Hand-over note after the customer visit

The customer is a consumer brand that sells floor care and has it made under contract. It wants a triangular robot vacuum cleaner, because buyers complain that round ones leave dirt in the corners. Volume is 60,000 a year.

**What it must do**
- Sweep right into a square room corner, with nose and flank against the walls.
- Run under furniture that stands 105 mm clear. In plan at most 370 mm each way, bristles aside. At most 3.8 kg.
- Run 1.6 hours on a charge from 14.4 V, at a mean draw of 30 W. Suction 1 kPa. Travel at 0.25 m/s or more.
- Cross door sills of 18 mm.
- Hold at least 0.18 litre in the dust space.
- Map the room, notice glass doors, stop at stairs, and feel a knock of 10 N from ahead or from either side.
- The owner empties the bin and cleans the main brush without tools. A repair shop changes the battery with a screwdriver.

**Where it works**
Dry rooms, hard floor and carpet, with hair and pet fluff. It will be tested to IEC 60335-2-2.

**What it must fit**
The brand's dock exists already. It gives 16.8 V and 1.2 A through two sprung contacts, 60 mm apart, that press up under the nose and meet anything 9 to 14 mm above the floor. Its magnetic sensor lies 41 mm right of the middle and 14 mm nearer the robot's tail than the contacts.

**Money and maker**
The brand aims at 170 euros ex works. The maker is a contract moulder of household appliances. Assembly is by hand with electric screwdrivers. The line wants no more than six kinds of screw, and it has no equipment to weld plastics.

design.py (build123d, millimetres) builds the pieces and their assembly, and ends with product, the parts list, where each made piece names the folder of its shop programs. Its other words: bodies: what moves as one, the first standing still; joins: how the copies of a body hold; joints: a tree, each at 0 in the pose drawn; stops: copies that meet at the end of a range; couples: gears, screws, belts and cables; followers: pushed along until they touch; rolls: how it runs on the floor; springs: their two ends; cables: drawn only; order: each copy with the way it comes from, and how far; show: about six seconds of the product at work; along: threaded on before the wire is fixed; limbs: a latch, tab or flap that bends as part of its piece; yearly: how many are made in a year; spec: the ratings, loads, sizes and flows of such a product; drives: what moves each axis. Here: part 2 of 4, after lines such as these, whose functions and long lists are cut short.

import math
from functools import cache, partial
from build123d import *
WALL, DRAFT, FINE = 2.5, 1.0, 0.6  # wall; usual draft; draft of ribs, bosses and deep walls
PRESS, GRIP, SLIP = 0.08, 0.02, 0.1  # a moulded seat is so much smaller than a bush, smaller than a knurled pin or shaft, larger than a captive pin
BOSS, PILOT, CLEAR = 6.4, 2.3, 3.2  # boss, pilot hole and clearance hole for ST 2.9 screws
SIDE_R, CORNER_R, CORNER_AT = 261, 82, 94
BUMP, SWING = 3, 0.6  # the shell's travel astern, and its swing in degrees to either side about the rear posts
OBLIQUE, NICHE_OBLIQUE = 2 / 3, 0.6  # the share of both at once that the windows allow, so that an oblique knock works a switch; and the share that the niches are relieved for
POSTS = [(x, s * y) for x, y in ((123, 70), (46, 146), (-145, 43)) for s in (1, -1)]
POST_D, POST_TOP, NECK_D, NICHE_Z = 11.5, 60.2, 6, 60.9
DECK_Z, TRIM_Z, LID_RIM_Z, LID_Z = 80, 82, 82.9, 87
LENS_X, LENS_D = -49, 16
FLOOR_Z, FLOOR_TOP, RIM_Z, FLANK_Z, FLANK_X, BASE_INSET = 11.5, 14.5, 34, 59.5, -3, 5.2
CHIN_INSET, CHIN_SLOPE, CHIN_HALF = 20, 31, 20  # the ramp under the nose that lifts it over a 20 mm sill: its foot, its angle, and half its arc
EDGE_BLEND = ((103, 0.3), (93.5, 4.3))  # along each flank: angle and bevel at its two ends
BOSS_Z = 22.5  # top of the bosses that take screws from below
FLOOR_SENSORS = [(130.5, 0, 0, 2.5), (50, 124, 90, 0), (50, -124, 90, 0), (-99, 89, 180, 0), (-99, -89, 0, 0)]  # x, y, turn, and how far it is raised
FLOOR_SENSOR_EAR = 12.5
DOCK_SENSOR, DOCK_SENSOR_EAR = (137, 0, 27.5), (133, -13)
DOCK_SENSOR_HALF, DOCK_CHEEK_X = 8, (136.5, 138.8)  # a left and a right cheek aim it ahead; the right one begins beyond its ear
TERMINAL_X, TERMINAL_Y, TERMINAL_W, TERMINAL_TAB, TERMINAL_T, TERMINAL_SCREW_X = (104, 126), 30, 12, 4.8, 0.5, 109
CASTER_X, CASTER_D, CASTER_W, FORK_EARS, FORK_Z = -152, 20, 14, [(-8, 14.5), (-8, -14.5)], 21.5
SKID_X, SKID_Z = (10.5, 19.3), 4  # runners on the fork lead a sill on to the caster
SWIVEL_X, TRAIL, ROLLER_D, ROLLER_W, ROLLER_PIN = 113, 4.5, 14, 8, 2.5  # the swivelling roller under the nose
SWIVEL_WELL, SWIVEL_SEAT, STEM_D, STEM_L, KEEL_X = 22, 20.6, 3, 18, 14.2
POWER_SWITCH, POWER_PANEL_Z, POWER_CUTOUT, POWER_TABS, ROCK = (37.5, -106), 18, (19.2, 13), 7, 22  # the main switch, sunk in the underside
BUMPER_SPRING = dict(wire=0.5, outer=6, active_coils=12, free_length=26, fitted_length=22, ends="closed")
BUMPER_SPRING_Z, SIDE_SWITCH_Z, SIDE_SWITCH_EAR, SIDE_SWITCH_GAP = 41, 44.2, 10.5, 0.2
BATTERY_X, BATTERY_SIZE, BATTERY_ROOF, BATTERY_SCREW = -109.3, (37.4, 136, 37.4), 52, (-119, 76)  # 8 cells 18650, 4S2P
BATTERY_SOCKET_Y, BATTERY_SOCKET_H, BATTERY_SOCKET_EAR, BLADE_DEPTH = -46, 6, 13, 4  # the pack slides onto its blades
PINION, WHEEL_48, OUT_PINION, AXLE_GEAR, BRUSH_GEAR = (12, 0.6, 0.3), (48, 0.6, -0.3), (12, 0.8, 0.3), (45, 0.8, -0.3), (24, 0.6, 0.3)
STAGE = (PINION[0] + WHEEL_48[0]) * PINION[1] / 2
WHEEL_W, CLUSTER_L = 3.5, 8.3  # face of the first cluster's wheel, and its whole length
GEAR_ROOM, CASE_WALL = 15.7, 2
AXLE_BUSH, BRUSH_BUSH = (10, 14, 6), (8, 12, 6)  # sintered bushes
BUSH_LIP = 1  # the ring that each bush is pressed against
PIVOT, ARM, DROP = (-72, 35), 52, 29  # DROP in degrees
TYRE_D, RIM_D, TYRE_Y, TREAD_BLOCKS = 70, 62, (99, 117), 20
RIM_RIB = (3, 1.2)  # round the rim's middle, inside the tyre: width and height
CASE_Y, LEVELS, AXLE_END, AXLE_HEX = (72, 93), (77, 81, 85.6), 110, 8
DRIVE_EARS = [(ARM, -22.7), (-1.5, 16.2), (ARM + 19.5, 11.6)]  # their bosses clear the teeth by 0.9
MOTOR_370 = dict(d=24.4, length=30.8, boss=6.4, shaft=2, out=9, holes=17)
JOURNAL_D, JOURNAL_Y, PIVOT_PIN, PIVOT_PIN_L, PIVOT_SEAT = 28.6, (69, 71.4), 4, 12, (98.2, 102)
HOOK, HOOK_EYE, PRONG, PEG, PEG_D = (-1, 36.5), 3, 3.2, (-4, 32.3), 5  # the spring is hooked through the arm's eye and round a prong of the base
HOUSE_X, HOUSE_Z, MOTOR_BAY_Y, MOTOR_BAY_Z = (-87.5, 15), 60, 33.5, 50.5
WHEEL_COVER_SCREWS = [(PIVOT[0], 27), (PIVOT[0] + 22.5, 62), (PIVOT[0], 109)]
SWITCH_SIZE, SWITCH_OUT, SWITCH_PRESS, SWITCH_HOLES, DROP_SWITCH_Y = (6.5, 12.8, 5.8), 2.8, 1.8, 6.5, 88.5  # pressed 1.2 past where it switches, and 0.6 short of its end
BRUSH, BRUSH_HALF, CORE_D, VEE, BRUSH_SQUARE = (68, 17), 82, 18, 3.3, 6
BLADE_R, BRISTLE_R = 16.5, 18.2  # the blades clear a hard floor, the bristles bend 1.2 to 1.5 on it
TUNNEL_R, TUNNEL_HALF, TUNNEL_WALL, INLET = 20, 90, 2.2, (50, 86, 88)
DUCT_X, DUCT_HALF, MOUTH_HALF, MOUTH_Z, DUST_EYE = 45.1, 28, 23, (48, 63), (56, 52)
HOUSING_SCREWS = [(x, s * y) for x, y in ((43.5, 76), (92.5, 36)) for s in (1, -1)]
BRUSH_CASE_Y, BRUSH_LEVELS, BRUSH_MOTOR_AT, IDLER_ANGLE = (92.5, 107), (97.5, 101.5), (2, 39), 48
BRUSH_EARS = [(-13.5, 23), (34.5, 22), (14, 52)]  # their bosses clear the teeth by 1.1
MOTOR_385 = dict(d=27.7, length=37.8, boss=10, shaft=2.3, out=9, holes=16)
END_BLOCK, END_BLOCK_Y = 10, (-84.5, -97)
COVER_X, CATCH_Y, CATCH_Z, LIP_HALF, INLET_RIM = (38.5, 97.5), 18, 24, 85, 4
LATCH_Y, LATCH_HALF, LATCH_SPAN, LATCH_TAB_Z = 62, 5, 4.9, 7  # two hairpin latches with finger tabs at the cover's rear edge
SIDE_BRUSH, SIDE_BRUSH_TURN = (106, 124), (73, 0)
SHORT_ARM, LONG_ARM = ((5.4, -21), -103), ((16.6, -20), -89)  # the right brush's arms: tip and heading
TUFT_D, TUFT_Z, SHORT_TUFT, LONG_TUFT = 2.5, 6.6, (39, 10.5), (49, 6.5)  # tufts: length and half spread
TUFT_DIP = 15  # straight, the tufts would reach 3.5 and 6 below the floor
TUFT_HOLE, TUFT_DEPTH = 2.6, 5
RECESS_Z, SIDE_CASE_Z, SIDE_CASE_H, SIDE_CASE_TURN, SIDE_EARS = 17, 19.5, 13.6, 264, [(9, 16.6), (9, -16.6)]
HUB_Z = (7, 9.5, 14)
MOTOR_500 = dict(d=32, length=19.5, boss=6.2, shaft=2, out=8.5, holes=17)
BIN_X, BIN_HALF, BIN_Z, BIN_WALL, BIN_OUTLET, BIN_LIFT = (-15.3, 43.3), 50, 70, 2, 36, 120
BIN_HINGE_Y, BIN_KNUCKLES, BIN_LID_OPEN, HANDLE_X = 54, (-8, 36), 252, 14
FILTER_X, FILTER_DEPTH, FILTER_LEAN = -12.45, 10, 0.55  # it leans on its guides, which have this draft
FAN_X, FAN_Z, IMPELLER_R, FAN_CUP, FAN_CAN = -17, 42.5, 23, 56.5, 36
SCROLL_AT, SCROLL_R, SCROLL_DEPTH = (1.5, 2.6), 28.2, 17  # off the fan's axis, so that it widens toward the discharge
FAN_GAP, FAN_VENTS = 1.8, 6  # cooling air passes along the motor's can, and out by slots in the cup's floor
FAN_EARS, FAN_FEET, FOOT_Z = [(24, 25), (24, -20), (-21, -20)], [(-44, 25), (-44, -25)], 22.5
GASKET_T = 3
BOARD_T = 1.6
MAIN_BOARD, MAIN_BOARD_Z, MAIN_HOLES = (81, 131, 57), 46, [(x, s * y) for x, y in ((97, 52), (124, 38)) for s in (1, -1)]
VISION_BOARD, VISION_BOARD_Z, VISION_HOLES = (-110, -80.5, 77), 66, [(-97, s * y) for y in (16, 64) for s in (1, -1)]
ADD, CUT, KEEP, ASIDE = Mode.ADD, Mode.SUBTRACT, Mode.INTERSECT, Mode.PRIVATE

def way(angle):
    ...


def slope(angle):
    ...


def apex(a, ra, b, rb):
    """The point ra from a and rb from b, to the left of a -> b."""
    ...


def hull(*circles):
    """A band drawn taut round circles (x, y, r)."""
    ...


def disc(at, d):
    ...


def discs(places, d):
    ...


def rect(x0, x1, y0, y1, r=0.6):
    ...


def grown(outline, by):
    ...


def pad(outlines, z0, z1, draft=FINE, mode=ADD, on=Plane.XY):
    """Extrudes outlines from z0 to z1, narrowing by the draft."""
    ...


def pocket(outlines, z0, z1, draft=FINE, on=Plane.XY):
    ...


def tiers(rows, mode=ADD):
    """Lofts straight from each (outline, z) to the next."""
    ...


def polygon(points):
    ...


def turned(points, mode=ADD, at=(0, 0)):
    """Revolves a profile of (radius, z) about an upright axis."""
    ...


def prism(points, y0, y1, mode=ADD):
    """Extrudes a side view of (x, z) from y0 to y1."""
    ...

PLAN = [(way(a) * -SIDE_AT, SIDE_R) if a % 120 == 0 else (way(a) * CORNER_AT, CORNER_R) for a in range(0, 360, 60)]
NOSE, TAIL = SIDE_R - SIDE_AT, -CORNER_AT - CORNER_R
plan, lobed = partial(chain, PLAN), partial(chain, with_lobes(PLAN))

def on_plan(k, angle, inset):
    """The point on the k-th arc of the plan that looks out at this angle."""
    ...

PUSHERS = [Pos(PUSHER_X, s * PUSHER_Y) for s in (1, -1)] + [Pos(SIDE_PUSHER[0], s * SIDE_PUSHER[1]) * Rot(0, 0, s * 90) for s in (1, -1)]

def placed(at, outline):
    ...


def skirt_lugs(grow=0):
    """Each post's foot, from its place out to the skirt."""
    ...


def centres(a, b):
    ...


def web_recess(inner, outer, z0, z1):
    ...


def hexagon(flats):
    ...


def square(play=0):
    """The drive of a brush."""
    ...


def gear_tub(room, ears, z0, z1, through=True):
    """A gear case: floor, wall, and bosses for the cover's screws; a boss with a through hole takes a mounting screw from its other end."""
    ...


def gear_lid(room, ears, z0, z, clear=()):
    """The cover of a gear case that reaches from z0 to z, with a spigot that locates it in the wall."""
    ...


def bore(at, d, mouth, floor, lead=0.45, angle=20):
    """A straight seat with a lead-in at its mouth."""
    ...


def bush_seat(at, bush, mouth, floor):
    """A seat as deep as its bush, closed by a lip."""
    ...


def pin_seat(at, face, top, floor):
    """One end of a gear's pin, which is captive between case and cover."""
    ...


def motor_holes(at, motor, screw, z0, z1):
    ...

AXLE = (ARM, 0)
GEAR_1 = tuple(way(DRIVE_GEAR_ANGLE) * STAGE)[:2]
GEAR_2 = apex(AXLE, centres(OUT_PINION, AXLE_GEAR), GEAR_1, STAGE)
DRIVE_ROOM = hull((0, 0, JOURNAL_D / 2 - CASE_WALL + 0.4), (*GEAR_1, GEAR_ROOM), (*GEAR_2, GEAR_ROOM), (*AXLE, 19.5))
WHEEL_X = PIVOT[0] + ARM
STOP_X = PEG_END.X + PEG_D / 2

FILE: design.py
def make_right_drive_case():
    floor, rim = CASE_Y
    with BuildPart() as case:
        pad(hull((-1.5, 17, 6), (*HOOK, 3.5), (*PEG, 3.4)), floor, floor + 3, DRAFT)  # spring hook
        pad(disc(PEG, PEG_D), floor + 3, rim)  # meets the stop and the drop switch
        pad(rect(ARM - 4, ARM + 4, 19.8, HOUSE_Z - PIVOT[1]), floor, floor + 3, 0)  # stands under the wheel house's roof
        gear_tub(DRIVE_ROOM, DRIVE_EARS, floor, rim, through=False)
        pad(disc((0, 0), JOURNAL_D), floor, floor - 24)  # motor pocket and inner journal
        pocket(disc((0, 0), MOTOR_370["d"] + 0.7), floor - 24, floor)
        motor_holes((0, 0), MOTOR_370, 3, floor, floor + CASE_WALL)
        for at, level in zip((GEAR_1, GEAR_2), LEVELS):
            pin_seat(at, floor + CASE_WALL, level - 0.2, floor + 1.4)
        pad(disc(AXLE, AXLE_BUSH[1] + 3.8), floor + CASE_WALL, floor + 7.5)
        bore(AXLE, AXLE_BUSH[1] - PRESS, floor + 7.5, floor + 1.5)
        pocket(disc(HOOK, HOOK_EYE), floor, floor + 3, 0)
    return case.part


def make_left_drive_case():
    return mirror(make_right_drive_case(), Plane.XY)


def make_right_drive_cover():
    rim = CASE_Y[1]
    face = rim + CASE_WALL
    with BuildPart() as cover:
        gear_lid(DRIVE_ROOM, DRIVE_EARS, *CASE_Y)
        pad(discs([GEAR_1, GEAR_2], 5.6), face, face + 1.9, DRAFT)
        pin_seat(GEAR_1, rim, LEVELS[0] + CLUSTER_L + 0.3, face + 0.6)
        pin_seat(GEAR_2, rim, rim - 0.1, face + 0.6)
        pad(disc(AXLE, 27), face, face + 6)  # lip that keeps hair out of the bush
        pocket(disc(AXLE, 24.2), face + 6, face)
        pad(disc(AXLE, AXLE_BUSH[1] + 3.8), face, rim + AXLE_BUSH[2] + BUSH_LIP)
        bush_seat(AXLE, AXLE_BUSH, rim, rim + AXLE_BUSH[2])
        pad(disc((0, 0), 8), rim, rim - 5)
        pad(disc((0, 0), 8), face, PIVOT_SEAT[0] - 0.5)
        bore((0, 0), PIVOT_PIN - GRIP, PIVOT_SEAT[0] - 0.5, PIVOT_SEAT[1] - 0.3 - PIVOT_PIN_L)
    return cover.part


def make_left_drive_cover():
    return mirror(make_right_drive_cover(), Plane.XY)


TYRE_MIDDLE = sum(TYRE_Y) / 2


def rim_keys():
    return discs([tuple(way(a) * (RIM_D / 2))[:2] for a in range(0, 360, 60)], 2.2)


def rim_line():
    """The face that the tyre is moulded on, from the inside outward: drafted both ways from the rib."""
    r, (wide, high) = RIM_D / 2, RIM_RIB
    return [(r - 0.1, TYRE_Y[0] - 1.2), (r, TYRE_MIDDLE - wide / 2), (r + high, TYRE_MIDDLE - wide / 2), (r + high, TYRE_MIDDLE + wide / 2), (r, TYRE_MIDDLE + wide / 2), (r - 0.1, TYRE_Y[1])]


def make_wheel():
    inner, outer = TYRE_Y
    r, hub = RIM_D / 2, CASE_Y[1] + AXLE_BUSH[2] + BUSH_LIP + 0.4
    with BuildPart() as wheel:
        turned([(0, hub), (6.2, hub), (6.4, outer - 2.2), (14.4, outer - 2.2), (14.6, inner + 1), (15.8, inner + 1), (16, outer - 2.2), (r - 2.3, outer - 2.2), (r - 2.1, inner - 1.2),
                *rim_line(), (3.6, outer), (3.5, AXLE_END + 2.4), (0, AXLE_END + 2.4)])
        pad(rim_keys(), TYRE_MIDDLE + RIM_RIB[0] / 2, outer - 2)  # keys that drive the tyre
        pad([hull(*((*tuple(way(a) * d)[:2], 0.7) for d in (15.4, r - 1.4))) for a in range(30, 360, 60)], outer - 2.2, outer - 9)
        pocket(hexagon(AXLE_HEX + 0.2), hub, AXLE_END)
        pocket(disc((0, 0), CLEAR), AXLE_END, outer, 0)
    return wheel.part


def tread_gaps(turn):
    return [hull(*((*tuple(way(360 / TREAD_BLOCKS * (k + turn)) * d)[:2], 1.7) for d in (TYRE_D / 2 - 0.1, TYRE_D / 2 + 3))) for k in range(TREAD_BLOCKS)]


def make_tyre():
    inner, outer = TYRE_Y
    middle, r = TYRE_MIDDLE, TYRE_D / 2
    with BuildPart() as tyre:
        turned([(0, inner), (r - 1, inner), (r - 0.1, inner + 1.2), (r, middle), (r - 0.1, outer - 1.2), (r - 1, outer), (0, outer)])
        turned([(0, inner - 1.2), *rim_line(), (0, outer)], CUT)  # moulded over the rim, its rib and its keys
        pocket(rim_keys(), middle + RIM_RIB[0] / 2, outer - 2)
        pocket(tread_gaps(0.25), inner, middle - 1, DRAFT)
        pocket(tread_gaps(0.75), outer, middle + 1, DRAFT)
    return tyre.part


def make_left_wheel_cover():
    x, z = PIVOT
    plate = FLOOR_Z - 2
    with BuildPart() as cover:
        pad([rect(HOUSE_X[0], x + 18.5, MOTOR_BAY_Y - 2, JOURNAL_Y[1], 2), rect(HOUSE_X[0], x + 0.5, JOURNAL_Y[0] - 4, PIVOT_SEAT[1] + 2, 2),
             *(hull((*at, 4.5), (*near, 4.5)) for at, near in zip(WHEEL_COVER_SCREWS, ((x, MOTOR_BAY_Y + 4), (x + 12, WHEEL_COVER_SCREWS[1][1]), (x, PIVOT_SEAT[0] + 4.6))))], plate, FLOOR_Z, 0)
        pad(rect(x - JOURNAL_D / 2, x + JOURNAL_D / 2, JOURNAL_Y[0] - 1.2, JOURNAL_Y[1] - 0.1), FLOOR_Z, z - 9)  # lower halves of the two seats
        pad(rect(x - 3.6, x + 3.6, PIVOT_SEAT[0] + 0.2, PIVOT_SEAT[1] - 0.3), FLOOR_Z, z - 4)
        pad(rect(x - 2.1, x + 2.1, PIVOT_SEAT[0] + 0.5, PIVOT_SEAT[1] - 0.6), z - 4, z - 1.2, 0)
        ribs = [rect(x + d - 0.8, x + d + 0.8, MOTOR_BAY_Y + 1, end) for d, end in ((-12, PIVOT_SEAT[0] - 1), (-2.6, PIVOT_SEAT[0] + 1), (12, JOURNAL_Y[0] + 1))]
        pad([*ribs, rect(x - 12.5, x - 2.3, PIVOT_SEAT[0] - 2.8, PIVOT_SEAT[0] - 1.3)], FLOOR_Z, FLOOR_Z + 3.8)
        pocket(disc(PIVOT, JOURNAL_D + 0.3), -JOURNAL_Y[0] + 2, -JOURNAL_Y[1] - 1, 0, Plane.XZ)
        pocket(disc(PIVOT, PIVOT_PIN + 0.2), -PIVOT_SEAT[0], -PIVOT_SEAT[1], 0, Plane.XZ)
        pocket(discs(WHEEL_COVER_SCREWS, CLEAR), plate, FLOOR_Z, 0)
    return cover.part


def make_right_wheel_cover():
    return mirror(make_left_wheel_cover(), Plane.XZ)


# ======== Main brush
IDLER = tuple(way(IDLER_ANGLE) * centres(WHEEL_48, BRUSH_GEAR))[:2]
BRUSH_CLUSTER = apex(BRUSH_MOTOR_AT, STAGE, IDLER, STAGE)
BRUSH_ROOM = hull((0, 0, 8.8), (*IDLER, GEAR_ROOM), (*BRUSH_CLUSTER, GEAR_ROOM), (*BRUSH_MOTOR_AT, 12.5))
BRUSH_FRAME = Plane((BRUSH[0], 0, BRUSH[1]), x_dir=(-1, 0, 0), z_dir=(0, 1, 0))
BUSH_BOSS = BRUSH_BUSH[1] + 3.6


def make_brush_case():
    floor, rim = BRUSH_CASE_Y
    with BuildPart() as case:
        gear_tub(BRUSH_ROOM, BRUSH_EARS, floor, rim)
        for end in BRUSH_CASE_Y:  # glass-filled, it takes a wider pilot
            pocket(discs(BRUSH_EARS, PILOT + 0.25), end, (floor + rim) / 2)
        pad(disc((0, 0), BUSH_BOSS), floor, floor - 2, DRAFT)  # pilot in the brush housing
        pad(disc((0, 0), BUSH_BOSS - 0.6), floor + CASE_WALL, floor + 4 + BUSH_LIP, DRAFT)
        bush_seat((0, 0), BRUSH_BUSH, floor + 4 + BUSH_LIP, floor - 2 + BUSH_LIP)
        motor_holes(BRUSH_MOTOR_AT, MOTOR_385, 2.5, floor, floor + CASE_WALL)
        for at, level in zip((BRUSH_CLUSTER, IDLER), BRUSH_LEVELS):
            pin_seat(at, floor + CASE_WALL, level - 0.2, floor + 1.4)
    return case.part


def make_brush_case_cover():
    rim = BRUSH_CASE_Y[1]
    with BuildPart() as cover:
        gear_lid(BRUSH_ROOM, BRUSH_EARS, *BRUSH_CASE_Y, clear=[disc((0, 0), 19)])
        pad(discs([BRUSH_CLUSTER, IDLER], 5.6), rim + CASE_WALL, rim + 3)
        for at in (BRUSH_CLUSTER, IDLER):
            pin_seat(at, rim, rim - 0.9, rim + 1.2)
        pad(disc((0, 0), 5), rim, rim - 5)
        pocket(disc((0, 0), 2), rim - 5, rim)
    return cover.part


def tunnel(grow, half):
    x, z = BRUSH
    arch = hull((x, z, TUNNEL_R + grow), (x, z - 20, TUNNEL_R + grow + 0.4))
    return pad(arch, -half - 1, half + 1, 0, ASIDE, Plane.XZ)[0] & pad(rect(x - 30, x + 30, -half, half), FLOOR_TOP, z + 30, FINE, ASIDE)[0]


def duct(grow):
    rear, top = DUCT_X if grow else BRUSH[0] - TUNNEL_R - 0.2, MOUTH_Z[1] + 1 + grow
    side = polygon([(rear, -40, FLOOR_TOP), (BRUSH[0] + 5 + grow, -40, FLOOR_TOP), (BRUSH[0] + 4 + grow, -40, 44), (BRUSH[0] - 10 + grow / 2, -40, top), (rear + (0 if grow else 0.5), -40, top)])
    side = side.fillet_2d(8 + grow, [v for v in side.vertices() if v.X > DUCT_X + 10 and v.Z > 40])
    return Solid.extrude(side, (0, 80, 0)) & pad(rect(DUCT_X - 9, BRUSH[0] + 20, -DUCT_HALF - grow, DUCT_HALF + grow), FLOOR_TOP, top + 1, FINE, ASIDE)[0]


def gearbox_screws():
    return [(BRUSH[0] - x, BRUSH[1] + y) for x, y in BRUSH_EARS[:2]]


def block_way(grow, far):
    x, z = BRUSH
    return rect(x - END_BLOCK / 2 - 0.25 - grow, x + END_BLOCK / 2 + 0.25 + grow, -TUNNEL_HALF + 3, far - grow)


def make_brush_housing():
    x, z = BRUSH
    face, far = BRUSH_CASE_Y[0], END_BLOCK_Y[1] - 5.6
    (front_x, front_z), (rear_x, rear_z) = gearbox_screws()
    with BuildPart() as housing:
        add([tunnel(TUNNEL_WALL, TUNNEL_HALF + TUNNEL_WALL), duct(TUNNEL_WALL)])
        pad(block_way(2, far), FLOOR_TOP, z + END_BLOCK / 2 + 2.1)
        pad(rect(DUCT_X - 1, DUCT_X + 2, -DUCT_HALF - 1, DUCT_HALF + 1), MOUTH_Z[1], MOUTH_Z[1] + 5.5)  # seat of the seal
        pocket(rect(DUCT_X - 5, DUCT_X, -40, 40), MOUTH_Z[0], BIN_Z, 0)
        plate = prism([(rear_x - 4, FLOOR_TOP), (x + TUNNEL_R + 1.4, FLOOR_TOP), (x + TUNNEL_R + 0.8, z + 5), (front_x + 3.8, z + 15), (front_x + 3.5, front_z + 4), (front_x - 3, front_z + 4), (front_x - 6, z + TUNNEL_R + 2.4), (rear_x + 9, z + TUNNEL_R + 2.4), (rear_x + 4, rear_z + 4), (rear_x - 3.5, rear_z + 4)], face - 3, face, ASIDE)
        add(plate & pad(rect(x - 50, x + 50, face - 2.18 - (rear_z - FLOOR_TOP) * slope(FINE), face + 5), FLOOR_TOP, BIN_Z, FINE, ASIDE)[0])  # carries the gearbox
        pad(discs(HOUSING_SCREWS, BOSS), FLOOR_TOP, BOSS_Z + 1)
        add([tunnel(0, TUNNEL_HALF), duct(0)], mode=CUT)
        pocket(block_way(0, far), FLOOR_TOP, z + END_BLOCK / 2 + 0.1)
        pocket(rect(-MOUTH_HALF, MOUTH_HALF, *MOUTH_Z, 3), DUCT_X - 1, DUCT_X + 4, 0, Plane.YZ)
        pocket([disc(BRUSH, BUSH_BOSS + 0.2), *discs(gearbox_screws(), CLEAR)], -face, -face + 3, 0, Plane.XZ)
        pocket(disc(DUST_EYE, 5.1), -DUCT_HALF - 3, DUCT_HALF + 3, 0, Plane.XZ)
        pocket(discs(HOUSING_SCREWS, PILOT + 0.1), FLOOR_TOP, BOSS_Z + 1)
    return housing.part


ROWS = [Plane((0, 0, 0), x_dir=way(0).rotate(Axis.Y, a), z_dir=Vector(0, 0, 1).rotate(Axis.Y, a)) for a in (0, 90, 180, 270)]
ROW_ENDS = (2.2, BRUSH_HALF - 3.5)
ROW_SKEW = math.degrees(math.atan2(2 * VEE, ROW_ENDS[1] - ROW_ENDS[0]))


def vee(r):
    return [hull((-VEE, s * ROW_ENDS[0], r), (VEE, s * ROW_ENDS[1], r)) for s in (1, -1)]


def make_brush_core():
    r = CORE_D / 2
    with BuildPart() as core:
        pad(disc((0, 0), CORE_D), -BRUSH_HALF, BRUSH_HALF, 0, ADD, Plane.XZ)
        for row in ROWS:
            pad(vee(2.5), r - 3.5, r + 3, DRAFT, ADD, row)
        for row in ROWS:
            pocket(vee(0.8), r + 3, r + 0.1, 0, row)
        for s in (1, -1):
            pocket(disc((0, 0), CORE_D - 3.6), s * BRUSH_HALF, 0, 0.55, Plane.XZ)
    return core.part


def end_cap():
    r = CORE_D / 2 - 1.9
    turned([(0, -6.5), (r - 0.45, -6.5), (r - 0.06, -6), (r, 0), (13, 0), (13, 2), (0, 2)])  # its flange keeps hair off the bearing


def make_drive_cap():
    with BuildPart() as cap:
        end_cap()
        pocket(square(0.4), 2, -4.5, DRAFT)
    return cap.part


def make_idle_cap():
    with BuildPart() as cap:
        end_cap()
        web_recess(3, 5.4, -6.5, 0)
        pocket(disc((0, 0), 3 - GRIP), 2, -5, 0)
    return cap.part


def make_end_block():
    h, length = END_BLOCK / 2, END_BLOCK_Y[0] - END_BLOCK_Y[1]
    with BuildPart() as block:
        pad(rect(-h, h, -h, h, 1.5), 0, length)
        pocket(disc((0, 0), 3.2), 0, 7, 0)
        pocket(rect(2 - h, h - 2, 2 - h, h - 2, 1), length, 7)
    return block.part


BLADE = (ROW_ENDS[1] - ROW_ENDS[0], BLADE_R - CORE_D / 2 - 0.1, 1.5)


def make_brush_blade():
    with BuildPart() as blade:
        pad(rect(0, BLADE[0], 0, BLADE[1]), -BLADE[2] / 2, BLADE[2] / 2, 0)
    return blade.part


CATCHES, LATCHES = [s * CATCH_Y for s in (1, -1)], [s * LATCH_Y for s in (1, -1)]
LATCH_BARB_Z = FLOOR_TOP + 0.2
LIP = (2 * LIP_HALF, FLOOR_Z - 3, 1.5)
LIP_X = INLET[0] - 1.8 - LIP[2]


def latch_lane(y):
    """A latch's width, drafted both ways from the plate's top."""
    return tiers([(grown(rect(COVER_X[0] - 10, COVER_X[0] + 5, y - LATCH_HALF, y + LATCH_HALF), -abs(z - FLOOR_Z) * slope(DRAFT)), z) for z in (LATCH_TAB_Z - 1, FLOOR_Z, CATCH_Z + 4)], ASIDE)


def make_brush_cover():
    x, z = BRUSH
    (rear, front), plate, far = COVER_X, FLOOR_Z - 2, END_BLOCK_Y[1]
    mouth, sole, span = rect(INLET[0], INLET[1], -INLET[2], INLET[2], 3), plate - INLET_RIM, LATCH_SPAN
    with BuildPart() as cover:
        pad([rect(*COVER_X, -TUNNEL_HALF - 3, TUNNEL_HALF + 0.2, 5), rect(x - 9, x + 9, far - 8, -TUNNEL_HALF, 3)], plate, FLOOR_Z, 0)
        pad(grown(mouth, 1.8), plate, sole, DRAFT)
        prism([(INLET[0] + 6, sole), (INLET[1] + 3, sole), (INLET[1] + 3, sole + 2.4)], -TUNNEL_HALF - 1, TUNNEL_HALF + 1, CUT)  # the rim rises toward the front, where dirt comes in
        screw = HOUSING_SCREWS[0][1]
        pad([rect(LIP_X - 1.7, LIP_X - 0.1, *ys, 0.4) for ys in ((4.3 - screw, screw - 4.3), (screw + 4.3, LIP_HALF), (-screw - 4.3, -LIP_HALF))], plate, sole, DRAFT)  # backs the lip, which stands in the groove
        pocket([mouth, *discs(HOUSING_SCREWS, 6.2)], sole, FLOOR_Z, DRAFT)
        pad(rect(x - 4, x + 4, far - 2.2, -INLET[2] - 1), FLOOR_Z, z - END_BLOCK / 2, 0)  # holds the end block up
        pad(rect(x - 4, x + 4, far - 2.2, far - 0.2), z - END_BLOCK / 2, z + 2, DRAFT)  # and in
        for y in CATCHES:  # they swing out of their ribs as the cover's rear edge is lowered
            hook = prism([(front + u, h) for u, h in ((-1.7, FLOOR_Z), (-0.15, FLOOR_Z), (0, CATCH_Z - 0.3), (0.8, CATCH_Z + 0.3), (0.8, CATCH_Z + 0.8), (-0.4, CATCH_Z + 3), (-1.4, CATCH_Z + 3))], y - 5, y + 5, ASIDE)
            add(hook & pad(rect(front - 5, front + 5, y - 4, y + 4), FLOOR_Z, CATCH_Z + 4, DRAFT, ASIDE)[0])
        for y in LATCHES:  # 2 N on its tab frees each barb from the base's floor
            outside = [(-1.5, FLOOR_Z), (-1, CATCH_Z + 0.6), (-0.2, CATCH_Z + 1.4), (span - 1.1, CATCH_Z + 1.4), (span - 0.3, CATCH_Z + 0.6), (span, LATCH_BARB_Z + 3.4), (span + 0.8, LATCH_BARB_Z + 0.6), (span + 0.8, LATCH_BARB_Z), (span, LATCH_BARB_Z), (span - 0.1, LATCH_TAB_Z)]
            inside = [(span - 1.4, LATCH_TAB_Z), (span - 1.6, CATCH_Z), (0.3, CATCH_Z), (0, FLOOR_Z)]
            add(prism([(rear - u, h) for u, h in outside + inside], y - 2 * LATCH_HALF, y + 2 * LATCH_HALF, ASIDE) & latch_lane(y))
    return cover.part


def make_floor_lip():
    with BuildPart() as lip:
        pad(rect(-LIP_HALF, LIP_HALF, 0, LIP[1]), 0, LIP[2], 0)
    return lip.part


# ======== Side brushes
SIDE_ROOM = hull((0, 0, GEAR_ROOM - 0.3), (STAGE, 0, GEAR_ROOM - 0.3), (2 * STAGE, 0, 8.8), (2 * STAGE + MOTOR_500["holes"] / 2, 0, 2.9))
SIDE_CLUSTER_TOP = 10.7


def side_frame(side):
    return Pos(SIDE_BRUSH[0], side * SIDE_BRUSH[1], SIDE_CASE_Z) * Rot(0, 0, side * SIDE_CASE_TURN)


def side_ears(side):
    return [tuple((side_frame(side) * Pos(*at)).position)[:2] for at in SIDE_EARS]


def make_side_case():
    with BuildPart() as case:
        gear_tub(SIDE_ROOM, SIDE_EARS, 0, SIDE_CASE_H)
        pad(disc((0, 0), BUSH_BOSS), 0, CASE_WALL - BRUSH_BUSH[2] - BUSH_LIP)  # pilot in the base
        bush_seat((0, 0), BRUSH_BUSH, CASE_WALL, CASE_WALL - BRUSH_BUSH[2])
        pad(disc((STAGE, 0), 5.6), 0, -2)
        pin_seat((STAGE, 0), CASE_WALL, CASE_WALL + 0.2, -0.8)
    return case.part


def make_side_case_cover():
    top, x = SIDE_CASE_H, 2 * STAGE
    with BuildPart() as cover:
        gear_lid(SIDE_ROOM, SIDE_EARS, 0, top, clear=[disc((x + MOTOR_500["holes"] / 2, 0), 8)])
        pocket([disc((x, 0), MOTOR_500["boss"] + 0.15), *discs([(x + s * MOTOR_500["holes"] / 2, 0) for s in (1, -1)], 2.7)], top, top + CASE_WALL, 0)
        pin_seat((STAGE, 0), top, SIDE_CLUSTER_TOP + 0.3, top + 0.6)
        pad(disc((0, 0), 5.6), top, 6.9)
        pad(disc((0, 0), 5), 6.9, 2.6)
        pocket(disc((0, 0), 2), 2.6, top)
    return cover.part


def tuft_seats(side=-1, dip=TUFT_DIP):
    """A plane at the tip of each arm: z runs out along the tuft, y up. The short pair comes first."""
    seats = []
    for (x, y), angle in (SHORT_ARM, LONG_ARM):
        for s in (1, -1):
            out = way(-side * angle) * s
            seats.append(Plane((s * x, -side * s * y, TUFT_Z), x_dir=Vector(0, 0, 1).cross(out), z_dir=out - Vector(0, 0, slope(dip))))
    return seats


def make_right_brush_hub(drilled=True):
    low, seat, top = HUB_Z
    (x, y), _ = LONG_ARM
    with BuildPart() as hub:
        pad(disc((0, 0), 15), low + 2, top, DRAFT)
        pad(disc((0, 0), 15), low + 2, low, DRAFT)
        pad(hull((0, 0, 7), (x - 1.2, y + 12, 3.2), (1.2 - x, -y - 12, 3.2), (7, -8, 3), (-7, 8, 3)), low + 2, top - 2, DRAFT)
        for level, tip in zip(tuft_seats(dip=0), tuft_seats()):
            rise = low + 2 - TUFT_Z
            rows = ((level.offset(-13), 3.2, rise, top - 2.2 - TUFT_Z), (level.offset(-6), 2.9, -1.2, 4.3), (tip, 2.5, -2.4, rise / way(TUFT_DIP).X))
            loft([at * rect(-w, w, h0, h1, 0.8)() for at, w, h0, h1 in rows], ruled=True)
        for at in tuft_seats() if drilled else []:
            pocket(disc((0, 0), TUFT_HOLE), 0, -TUFT_DEPTH, 0, at)
        pocket(square(0.1), top, seat)
        pocket(disc((0, 0), CLEAR), low, seat, 0)
    return hub.part


def make_left_brush_hub(drilled=True):
    return mirror(make_right_brush_hub(drilled), Plane.XZ)


# ======== Bin, filter and fan
BIN = rect(*BIN_X, -BIN_HALF, BIN_HALF, 4)

BIN_HINGE = (BIN_HINGE_Y, BIN_Z)
BUCKLE_Y, BUCKLE_Z, BUCKLE_PLAY, BUCKLE_TAB = -BIN_HALF - 1.1, BIN_Z - 13, 0.25, 5


def make_bin():
    floor = FLOOR_TOP + BIN_WALL
    guide = FILTER_X + FILTER_DEPTH + 0.55
    with BuildPart() as box:
        pad(BIN, BIN_Z, FLOOR_TOP)
        chamfer(box.faces().sort_by(Axis.Z)[0].edges(), 1.4)  # leads it in between the two seals
        pad(rect(HANDLE_X - 7, HANDLE_X + 7, -BIN_HALF - 1, -BIN_HALF + 1, 0.4), BIN_Z, BUCKLE_Z)  # the buckle catches under this
        for x, inward in zip(BIN_KNUCKLES, (3, -3)):
            pad(hull((*BIN_HINGE, 2.6), (BIN_HALF - 0.5, BIN_Z - 7, 1), (BIN_HALF - 0.4, BIN_Z - 1.2, 1)), x, x + inward, 0, ADD, Plane.YZ)
        pocket(grown(BIN, -BIN_WALL), BIN_Z, floor)
        pad([rect(guide, guide + 1.3, s * (BIN_HALF - 4.5), s * (BIN_HALF - 1.6), 0.4) for s in (1, -1)], BIN_Z - 3, floor, -FILTER_LEAN)  # filter guides
        pocket(rect(-MOUTH_HALF, MOUTH_HALF, *MOUTH_Z, 3), BIN_X[1] - 3, BIN_X[1] + 1, 0, Plane.YZ)
        pocket(disc((0, FAN_Z), BIN_OUTLET), BIN_X[0] - 1, BIN_X[0] + 3, 0, Plane.YZ)
        pocket(disc(BIN_HINGE, 2 - GRIP), *BIN_KNUCKLES, 0, Plane.YZ)
    return box.part


def barb_window():
    return pad(rect(HANDLE_X - 4, HANDLE_X + 4, BUCKLE_Y - 0.3, BUCKLE_Y + 1.3, 0.2), BIN_Z + 2, BUCKLE_Z - BUCKLE_PLAY, FINE, ASIDE)[0]


def make_bin_lid():
    top, arm = BIN_Z + 2, BUCKLE_Y
    with BuildPart() as lid:
        pad([BIN, rect(HANDLE_X - 6, HANDLE_X + 6, arm - 1.5, -BIN_HALF + 2)], BIN_Z, top, 0)
        with BuildPart(mode=ASIDE) as spigot:
            pad(rect(FILTER_X + FILTER_DEPTH + 0.8, BIN_X[1] - BIN_WALL - 0.2, BIN_WALL + 0.3 - BIN_HALF, BIN_HALF - BIN_WALL - 0.5, 2.5), BIN_Z, BIN_Z - 2, 5)
            pocket(rect(FILTER_X + FILTER_DEPTH + 2.1, BIN_X[1] - BIN_WALL - 1.5, BIN_WALL + 1.6 - BIN_HALF, BIN_HALF - BIN_WALL - 1.8, 1.5), BIN_Z, BIN_Z - 2, 0)
        add(spigot.part)
        pad(rect(26, 27.7, -MOUTH_HALF - 5, MOUTH_HALF + 5), BIN_Z, MOUTH_Z[0] - 1)  # baffle: turns the dust down, away from the filter
        for x, inward in zip(BIN_KNUCKLES, (1, -1)):
            pad([hull((*BIN_HINGE, 2.6), (BIN_HALF + 1.7, top, 2)), hull((BIN_HALF + 1.7, top + 0.1, 1.8), (BIN_HALF - 8, top - 0.8, 0.6))], x + inward * 3.25, x + inward * 6.25, 0, ADD, Plane.YZ)
        pocket(disc(BIN_HINGE, 2.2), *BIN_KNUCKLES, 0, Plane.YZ)
        pad(rect(HANDLE_X - 6, HANDLE_X + 6, arm - 1.5, arm, 0.4), BIN_Z, BUCKLE_Z - BUCKLE_TAB)
        barb = [(arm - 0.6, BUCKLE_Z - 3.8), (arm + 1, BUCKLE_Z - 0.9), (arm + 1, BUCKLE_Z - BUCKLE_PLAY), (arm - 0.6, BUCKLE_Z - BUCKLE_PLAY)]
        extrude(polygon([(HANDLE_X - 3.5, y, z) for y, z in barb]), 7, dir=(1, 0, 0))
        add(barb_window(), mode=CUT)
    return lid.part


def make_bin_handle():
    half, height = 32, 10.5
    with BuildPart() as handle:
        arch = lambda wide, high, r: hull((-wide, 0.5, 0.5), (wide, 0.5, 0.5), (6 - wide, high - r, r), (wide - 6, high - r, r))
        pad([arch(half, height, 4), rect(-half - 6, half + 6, 0, 1.8)], -5, 5)
        pocket(hull((2.5 - half, -1, 0.5), (half - 2.5, -1, 0.5), (6.2 - half, height - 4.2, 2.2), (half - 6.2, height - 4.2, 2.2)), 5, -5)
    return handle.part


FILTER_HALF, FILTER_H = BIN_HALF - BIN_WALL - 0.35, BIN_Z - FLOOR_TOP - BIN_WALL - 0.2


def filter_outline():
    foot = FILTER_HALF - FILTER_H * slope(FINE)
    return hull(*((s * (y - 0.6), z, 0.6) for y, z in ((foot, 0.6), (FILTER_HALF, FILTER_H - 0.6)) for s in (1, -1)))


FILTER_BACK = Pos(0, 0, 1.7) * Rot(-FILTER_LEAN - FINE, 0, 0)  # parallel to the bin's rear wall, 2 from it
FILTER_WINDOW = (-FILTER_HALF + 5, FILTER_HALF - 5, 4, FILTER_H - 4)
FILTER_SEAL = (-FILTER_HALF + 1.5, FILTER_HALF - 1.5, 0.2, FILTER_H - 0.2)


def make_filter_frame():
    with BuildPart() as frame:
        pad(filter_outline(), FILTER_DEPTH, 0)
        split(bisect_by=Plane(FILTER_BACK))
        pocket(rect(-FILTER_HALF + 2.4, FILTER_HALF - 2.4, 1.8, FILTER_H - 1.8), FILTER_DEPTH, 3)
        pocket(rect(*FILTER_WINDOW, 1), 3, 0, 0)
    return frame.part


def make_filter_seal():
    with BuildPart() as seal:
        pad(rect(*FILTER_SEAL, 1), 0, GASKET_T, 0)
        pocket(rect(*FILTER_WINDOW, 1), 0, GASKET_T, 0)
    return seal.part


def make_duct_seal():
    mouth = rect(-MOUTH_HALF, MOUTH_HALF, *MOUTH_Z, 3)
    with BuildPart() as seal:
        pad(grown(mouth, 5), 0, GASKET_T, 0)
        pocket(mouth, 0, GASKET_T, 0)
    return seal.part


def make_fan_seal():
    with BuildPart() as seal:
        pad(disc((0, 0), BIN_OUTLET + 11), 0, GASKET_T, 0)
        pocket(disc((0, 0), BIN_OUTLET), 0, GASKET_T, 0)
    return seal.part


FAN_FRAME = Plane((FAN_X, 0, FAN_Z), x_dir=(0, 1, 0), z_dir=(1, 0, 0))
SCROLL_TOP = SCROLL_AT[1] + SCROLL_R
SCROLL = hull((*SCROLL_AT, SCROLL_R), (-34, SCROLL_TOP - 1, 1), (-34, 3, 1))


def discharge():
    return pad(rect(-38, -33, 4, SCROLL_TOP - 1), -SCROLL_DEPTH, -CASE_WALL, DRAFT, ASIDE)


def make_fan_case_front():
    with BuildPart() as case:
        pad([grown(SCROLL, CASE_WALL), *discs(FAN_EARS, BOSS)], 0, -SCROLL_DEPTH)
        pocket(SCROLL, -CASE_WALL, -SCROLL_DEPTH, -FINE)
        add(discharge(), mode=CUT)
        pocket(discs(FAN_EARS, PILOT + 0.1), -SCROLL_DEPTH, -CASE_WALL)
        pocket(disc((0, 0), 30), 0, -CASE_WALL, 30)
        pad([rect(-16, 16, y - 0.6, y + 0.6, 0.3) for y in (-9, -3, 3, 9)], 0, -CASE_WALL, 0)  # louvres
    return case.part


def make_fan_case_rear():
    face, plate = -SCROLL_DEPTH, -SCROLL_DEPTH - CASE_WALL
    foot = FOOT_Z - FAN_Z
    with BuildPart() as case:
        pad([grown(SCROLL, CASE_WALL - 0.2), *discs(FAN_EARS, BOSS)], face, plate, 0)
        pad(disc((0, 0), FAN_CAN + 2 * (FAN_GAP + CASE_WALL)), plate, -FAN_CUP - CASE_WALL)
        for x, y in FAN_FEET:
            side = math.copysign(1, y)
            pad([rect(side * 10, y + side * 5, foot + 6, foot + 8.4), rect(side * 10, side * 12, foot + 6, foot + 10)], plate, x - FAN_X - 5)
            pocket(hull((y, x - FAN_X, CLEAR / 2), (y, x - FAN_X - 8, CLEAR / 2 + 0.2)), -foot - 10, -foot, 0, Plane.XZ)
        pocket(disc((0, 0), FAN_CAN + 2 * FAN_GAP), face, -FAN_CUP)
        r = FAN_CAN / 2
        pad([placed(Rot(0, 0, a), rect(r + 0.1, r + FAN_GAP + 0.5, -0.7, 0.7, 0.3)) for a in range(0, 360, 360 // FAN_VENTS)], -FAN_CUP, -FAN_CUP + 8, DRAFT)  # ribs that centre the can
        with BuildPart(mode=ASIDE) as vents:  # they reach past the can, and open the gap by 105 square mm
            pad(disc((0, 0), FAN_CAN + 2 * FAN_GAP - 1), -FAN_CUP, -FAN_CUP - CASE_WALL, 0)
            pocket([disc((0, 0), FAN_CAN - 4.4), *(placed(Rot(0, 0, a), rect(0, FAN_CAN, -3, 3)) for a in range(0, 360, 360 // FAN_VENTS))], -FAN_CUP, -FAN_CUP - CASE_WALL, 0)
        add(vents.part, mode=CUT)
        pocket(discs(FAN_EARS, CLEAR), face, plate, 0)
        pocket([*discs([(8, 0), (-8, 0)], CLEAR), rect(-5, 5, 7, 12.5, 1.5)], -FAN_CUP, -FAN_CUP - CASE_WALL, 0)
    return case.part


# ======== Casters, battery frame, terminals and boards
def make_caster():
    r, h = CASTER_D / 2, CASTER_W / 2
    with BuildPart() as caster:
        pad(disc((0, 0), CASTER_D), 0, h, DRAFT)
        pad(disc((0, 0), CASTER_D), 0, -h, DRAFT)
        fillet([caster.edges().sort_by(Axis.Z)[k] for k in (0, -1)], 1.2)
        web_recess(3.3, r - 2, h, 1)
        web_recess(3.3, r - 2, -h, -1)
        pocket(disc((0, 0), 3.2), -h, h, 0)
    return caster.part


FORK = rect(-CASTER_D / 2 - 1.2, CASTER_D / 2 + 1.2, -CASTER_W / 2 - 0.4, CASTER_W / 2 + 0.4, 1)


def make_caster_fork():
    low = CASTER_D / 2 - 3.5
    with BuildPart() as fork:
        pad(grown(FORK, 2.1), FLOOR_Z, FORK_Z + 2)
        pad(grown(FORK, 2.1), FLOOR_Z, low)
        pad(hull(*((*at, 4) for at in FORK_EARS)), FLOOR_Z, FLOOR_Z - 2, 0)  # they stand under the base's floor
        for y in (CASTER_W / 2 + 0.6, -CASTER_W / 2 - 2.2):
            tiers([(rect(3, SKID_X[1], y, y + 1.6, 0.4), FLOOR_Z), (rect(6, SKID_X[0], y + 0.1, y + 1.5, 0.4), SKID_Z)])
        pocket(FORK, low, FORK_Z)
        pocket(discs(FORK_EARS, CLEAR), FLOOR_Z, FLOOR_Z - 2, 0)
        pocket(disc((0, CASTER_D / 2), 3 - GRIP), -CASTER_W, CASTER_W, 0, Plane.XZ)
    return fork.part


def make_front_roller():
    r, h = ROLLER_D / 2, ROLLER_W / 2
    with BuildPart() as roller:
        pad(disc((0, 0), ROLLER_D), 0, h, 3)
        pad(disc((0, 0), ROLLER_D), 0, -h, 3)
        fillet([roller.edges().sort_by(Axis.Z)[k] for k in (0, -1)], 1)
        web_recess(2.8, r - 2, h, 1)
        web_recess(2.8, r - 2, -h, -1)
        pocket(disc((0, 0), ROLLER_PIN + 0.2), -h, h, 0)
    return roller.part


def ramp_z(x):
    """The height of the chin's ramp, carried on under the floor."""
    return FLOOR_Z + (x - NOSE + CHIN_INSET) * slope(CHIN_SLOPE)


SWIVEL_CAP, SWIVEL_HALF, KEEL_Z = (ROLLER_D + 0.6, ROLLER_D + 2.6), ROLLER_W / 2 + 2.4, FLOOR_Z - 0.5
SWIVEL_ENDS = (-TRAIL - 3.6, ROLLER_D / 2 - TRAIL + 2.6)
SWIVEL_BODY = rect(*SWIVEL_ENDS, -SWIVEL_HALF, SWIVEL_HALF, 1)


def make_swivel_fork():
    """Its origin is on the floor under the stem. Cheeks and keel end on the chin's ramp, which runs on to the trailing roller."""
    (under, top), (rear, nose), r = SWIVEL_CAP, SWIVEL_ENDS, ROLLER_D / 2
    ramp = lambda x: (x, ramp_z(SWIVEL_X + x))
    with BuildPart() as fork:
        pad(SWIVEL_BODY, KEEL_Z, top)
        pad(SWIVEL_BODY, KEEL_Z, 1)
        pocket(rect(rear - 2, nose - 1.9, -ROLLER_W / 2 - 0.4, ROLLER_W / 2 + 0.4), 1, under)
        pad(rect(nose - 1.4, KEEL_X, -1.1, 1.1), KEEL_Z, 1)
        prism([(rear - 1, r - 1.5), (-TRAIL, 2.4), ramp(-0.9), ramp(KEEL_X + 1), (KEEL_X + 1, 0), (rear - 1, 0)], -2 * SWIVEL_HALF, 2 * SWIVEL_HALF, CUT)
        pad(disc((0, 0), STEM_D + 3.4), top, SWIVEL_SEAT, 8)  # bears the load on its narrow top
        bore((0, 0), STEM_D - GRIP, SWIVEL_SEAT, under, 0.2, 45)
        pocket(disc((-TRAIL, r), ROLLER_PIN - GRIP), -2 * SWIVEL_HALF, 2 * SWIVEL_HALF, 0, Plane.XZ)
    return fork.part


def battery_bay(wall=0, r=2):
    deep, long = (size / 2 + 0.8 + wall for size in BATTERY_SIZE[:2])
    return rect(BATTERY_X - deep, BATTERY_X + deep, -long, long, r)


BATTERY_BAY = battery_bay()
BATTERY_SCREWS = [(BATTERY_SCREW[0], s * BATTERY_SCREW[1]) for s in (1, -1)]


def make_battery_frame():
    with BuildPart() as frame:
        pad([grown(BATTERY_BAY, 2), hull(*((*at, 4.5) for at in BATTERY_SCREWS))], FLOOR_Z - 2, FLOOR_Z, 0)
        pad([rect(BATTERY_X + s * 17.8, BATTERY_X + s * 19.2, -60, 60, 0.4) for s in (1, -1)], FLOOR_Z, FLOOR_Z + 2.5, 2)  # locate it in the bay
        pocket(discs(BATTERY_SCREWS, CLEAR), FLOOR_Z - 2, FLOOR_Z, 0)
    return frame.part


TERMINAL_BEND, TERMINAL_RISE = 0.5, 10


def make_charging_terminal():
    t, r, length = TERMINAL_T, TERMINAL_BEND, TERMINAL_X[1] - TERMINAL_X[0]
    with BuildPart() as terminal:
        pad(rect(0, length - 2, -TERMINAL_W / 2, TERMINAL_W / 2, 1), 0, t, 0)
        side = polygon([(x, -TERMINAL_TAB / 2, z) for x, z in ((length - 3, 0), (length + t, 0), (length + t, TERMINAL_RISE), (length, TERMINAL_RISE), (length, t), (length - 3, t))])
        for corner, radius in (((length + t, 0), r + t), ((length, t), r)):
            side = side.fillet_2d(radius, [v for v in side.vertices() if math.dist((v.X, v.Z), corner) < 0.01])
        extrude(side, TERMINAL_TAB, dir=(0, 1, 0))  # DIN 46244 tab 4.8 x 0.5
        pocket(disc((TERMINAL_SCREW_X - TERMINAL_X[0], 0), CLEAR), 0, t, 0)
    return terminal.part


def make_main_board():
    x0, x1, half = MAIN_BOARD
    with BuildPart() as board:
        pad(rect(x0, x1, -half, half, 2), 0, BOARD_T, 0)
        pocket(discs(MAIN_HOLES, CLEAR), 0, BOARD_T, 0)
    return board.part


def vision_outline():
    x0, x1, half = VISION_BOARD
    left = [(LENS_X + 8, 11), (x1 + 6, 11), (x1, 17), (x1, half), (x0 + 4, half), (x0, half - 4)]
    return left + [(x, -y) for x, y in reversed(left)]


def make_vision_board():
    with BuildPart() as board:
        extrude(polygon(vision_outline()), BOARD_T, dir=(0, 0, 1))
        pocket(discs(VISION_HOLES, CLEAR), 0, BOARD_T, 0)
    return board.part


# ======== Base
def wheel_houses(side, grow):
    """The rooms of one drive module, or with grow their outside."""
    span = lambda x0, x1, y0, y1: grown(rect(x0, x1, side * y0, side * y1, 1.5), grow)
    x, z = PIVOT
    rooms = pad(span(*HOUSE_X, JOURNAL_Y[1], PIVOT_SEAT[0]), FLOOR_Z, HOUSE_Z + grow, FINE, ASIDE)
    rooms += pad(span(HOUSE_X[0], x + 16, MOTOR_BAY_Y, JOURNAL_Y[0]), FLOOR_Z, MOTOR_BAY_Z + grow, FINE, ASIDE)
    r = TYRE_D / 2 + 1.8 + grow
    arch = pad(hull((WHEEL_X, z, r), (WHEEL_X - 7, 5, r), (WHEEL_X + 1, 5, r)), -side * 90, -side * 125, 0, ASIDE, Plane.XZ)[0]
    rooms.append(arch & pad(span(-70, 40, TYRE_Y[0] - 3, TYRE_Y[1] + 2.5), FLOOR_Z, DECK_Z, FINE, ASIDE)[0])
    if grow:
        return rooms + pad(span(x - 4.6, x + 4.6, PIVOT_SEAT[0] - 2, PIVOT_SEAT[1] + 0.2), FLOOR_Z, z + 4.5, FINE, ASIDE)
    r = JOURNAL_D / 2 + 0.15
    rooms += pad(hull((x, z, r), (x, 0, r + 0.5)), -side * (JOURNAL_Y[0] - 1), -side * (JOURNAL_Y[1] + 1), 0, ASIDE, Plane.XZ)  # upper halves of the two seats
    r = PIVOT_PIN / 2 + 0.1
    seat = pad([hull((x, z, r), (x, 0, r + 0.7)), hull((x - 3.2, z - 4.3, 0.6), (x + 3.2, z - 4.3, 0.6), (x, 0, 4.3))], -side * (PIVOT_SEAT[0] - 2), -side * (PIVOT_SEAT[1] + 1), 0, ASIDE, Plane.XZ)
    return rooms + [s & pad(span(x - 8, x + 8, PIVOT_SEAT[0] - 4, PIVOT_SEAT[1] + 0.2), FLOOR_Z, z + 4, FINE, ASIDE)[0] for s in seat]


def floats(at, short=0, oblique=OBLIQUE):
    """The places that a point of the shell can reach, less so much: astern, swung either way, and a share of both."""
    at, pivot, astern = Vector(*at), Vector(POSTS[-1][0], 0), Vector(-BUMP, 0)
    swings = [(at - pivot).rotate(Axis.Z, s * SWING) + pivot - at for s in (1, -1)]
    moves = [astern, *swings, *((astern + swing) * oblique for swing in swings if oblique)]
    return [tuple(at + move - move.normalized() * short)[:2] for move in moves]


def niches(wall=0, z0=FLOOR_Z, z1=NICHE_Z):
    """Where the base's side steps in round each post of the bumper."""
    return pad([hull(*((*p, r) for x, y, r in lug for p in floats((x, y), oblique=0 if wall else NICHE_OBLIQUE))) for lug in skirt_lugs(1 + wall)], z0, z1, FINE, ASIDE)


def post_windows():
    """The front pair ends the shell's travel and swing, and the left rear one is its guide; the others have 0.8 of room all round."""
    (x, y), r = POSTS[-2], NECK_D / 2
    ends = [hull(*((*p, r + 0.3) for p in floats(at, 0.26))) for at in POSTS[:2]]
    free = [hull(*((*p, r + 0.8) for p in floats(at))) for at in POSTS[2:4]]
    return ends + free + [hull((x + 1, s * y, r + play), (x - BUMP - 0.5, s * y, r + play)) for s, play in ((1, 0.3), (-1, 0.8))]


def brush_recesses():
    return [hull((SIDE_BRUSH[0], s * SIDE_BRUSH[1], 25), (40, s * 165, 8), (130, s * 150, 15)) for s in (1, -1)]


def edge_blend(side):
    """A long bevel that leads the base's lower edge up to the side brush's recess."""
    corner = lambda angle, inset, z: (on_plan(2, angle, BASE_INSET + inset)[0], side * on_plan(2, angle, BASE_INSET + inset)[1], FLOOR_Z + z)
    return Solid.make_loft([Wire.make_polygon([corner(a, bevel + 1, -1), corner(a, -1, bevel + 1), corner(a, -1, -1)]) for a, bevel in EDGE_BLEND], ruled=True)


def base_body():
    return pad(lobed(BASE_INSET), RIM_Z, FLOOR_Z, FINE, ASIDE)[0]


def chin(lift, foot, edge, half):
    """What lies under the nose's ramp, raised by lift, from the height foot out to the inset edge."""
    top = FLOOR_Z + lift
    section = polygon([(-CHIN_INSET - (top - foot) / slope(CHIN_SLOPE), foot), (-edge, foot), (-edge, top + (CHIN_INSET - edge) * slope(CHIN_SLOPE))])
    centre = PLAN[0][0]
    return Solid.revolve(Plane(centre + way(-half) * SIDE_R, x_dir=way(-half), z_dir=way(-half - 90)) * section, 2 * half, Axis(centre, (0, 0, 1)))


def sensor_place(x, y, turn, lift):
    return Pos(x, y, FLOOR_TOP + lift) * Rot(0, 0, turn)


def sensor_window(x, y, turn, lift):
    return pad(placed(Pos(x, y) * Rot(0, 0, turn), rect(-3.2, 3.2, -6.7, 6.7, 1)), FLOOR_Z, FLOOR_TOP + lift, FINE, ASIDE)[0]


def terminal_slots():
    return pad([rect(TERMINAL_X[1] - 1, TERMINAL_X[1] + 1.2, s * TERMINAL_Y - 3, s * TERMINAL_Y + 3) for s in (1, -1)], FLOOR_Z, FLOOR_TOP + 2, FINE, ASIDE)


def dock_notch():
    half = DOCK_SENSOR_HALF + 0.25
    return pad(rect(DOCK_CHEEK_X[0] - 1, NOSE, -half, half), RIM_Z, DOCK_SENSOR[2] - 2, DRAFT, ASIDE)


SENSOR_BOSSES = [tuple((sensor_place(*at) * Pos(0, FLOOR_SENSOR_EAR)).position)[:2] for at in FLOOR_SENSORS]
SENSOR_BOSS_Z = [BOSS_Z + lift for *_, lift in FLOOR_SENSORS]
FORK_BOSSES = [(CASTER_X + x, y) for x, y in FORK_EARS]
SIDE_SWITCHES = [at * Pos(-SWITCH_OUT - SIDE_SWITCH_GAP, 0, SIDE_SWITCH_Z) * Rot(0, 0, 180) for at in PUSHERS[2:]]
SIDE_SWITCH_EARS = [(SWITCH_SIZE[0] / 2, s * SIDE_SWITCH_EAR) for s in (1, -1)]
SIDE_SWITCH_BOSSES = [tuple((at * Pos(*ear)).position)[:2] for at in SIDE_SWITCHES for ear in SIDE_SWITCH_EARS]
POWER_RECESS = placed(Pos(*POWER_SWITCH), rect(-12.5, 12.5, -9.5, 9.5, 2))
STEM_TOP = SWIVEL_CAP[0] + STEM_L
SOCKET_BOSSES = [(BATTERY_X, BATTERY_SOCKET_Y + s * BATTERY_SOCKET_EAR) for s in (1, -1)]
TERMINAL_SCREWS = [(TERMINAL_SCREW_X, s * TERMINAL_Y) for s in (1, -1)]
UNDER_BOSSES = [(x, s * y) for x, y in WHEEL_COVER_SCREWS for s in (1, -1)] + BATTERY_SCREWS + TERMINAL_SCREWS + FORK_BOSSES
DROP_SWITCH_X, SPRING_SEAT = STOP_X + SWITCH_OUT - SWITCH_PRESS, -BUMPER_SPRING["fitted_length"]
FAN_SEAT_Z = FOOT_Z + 6
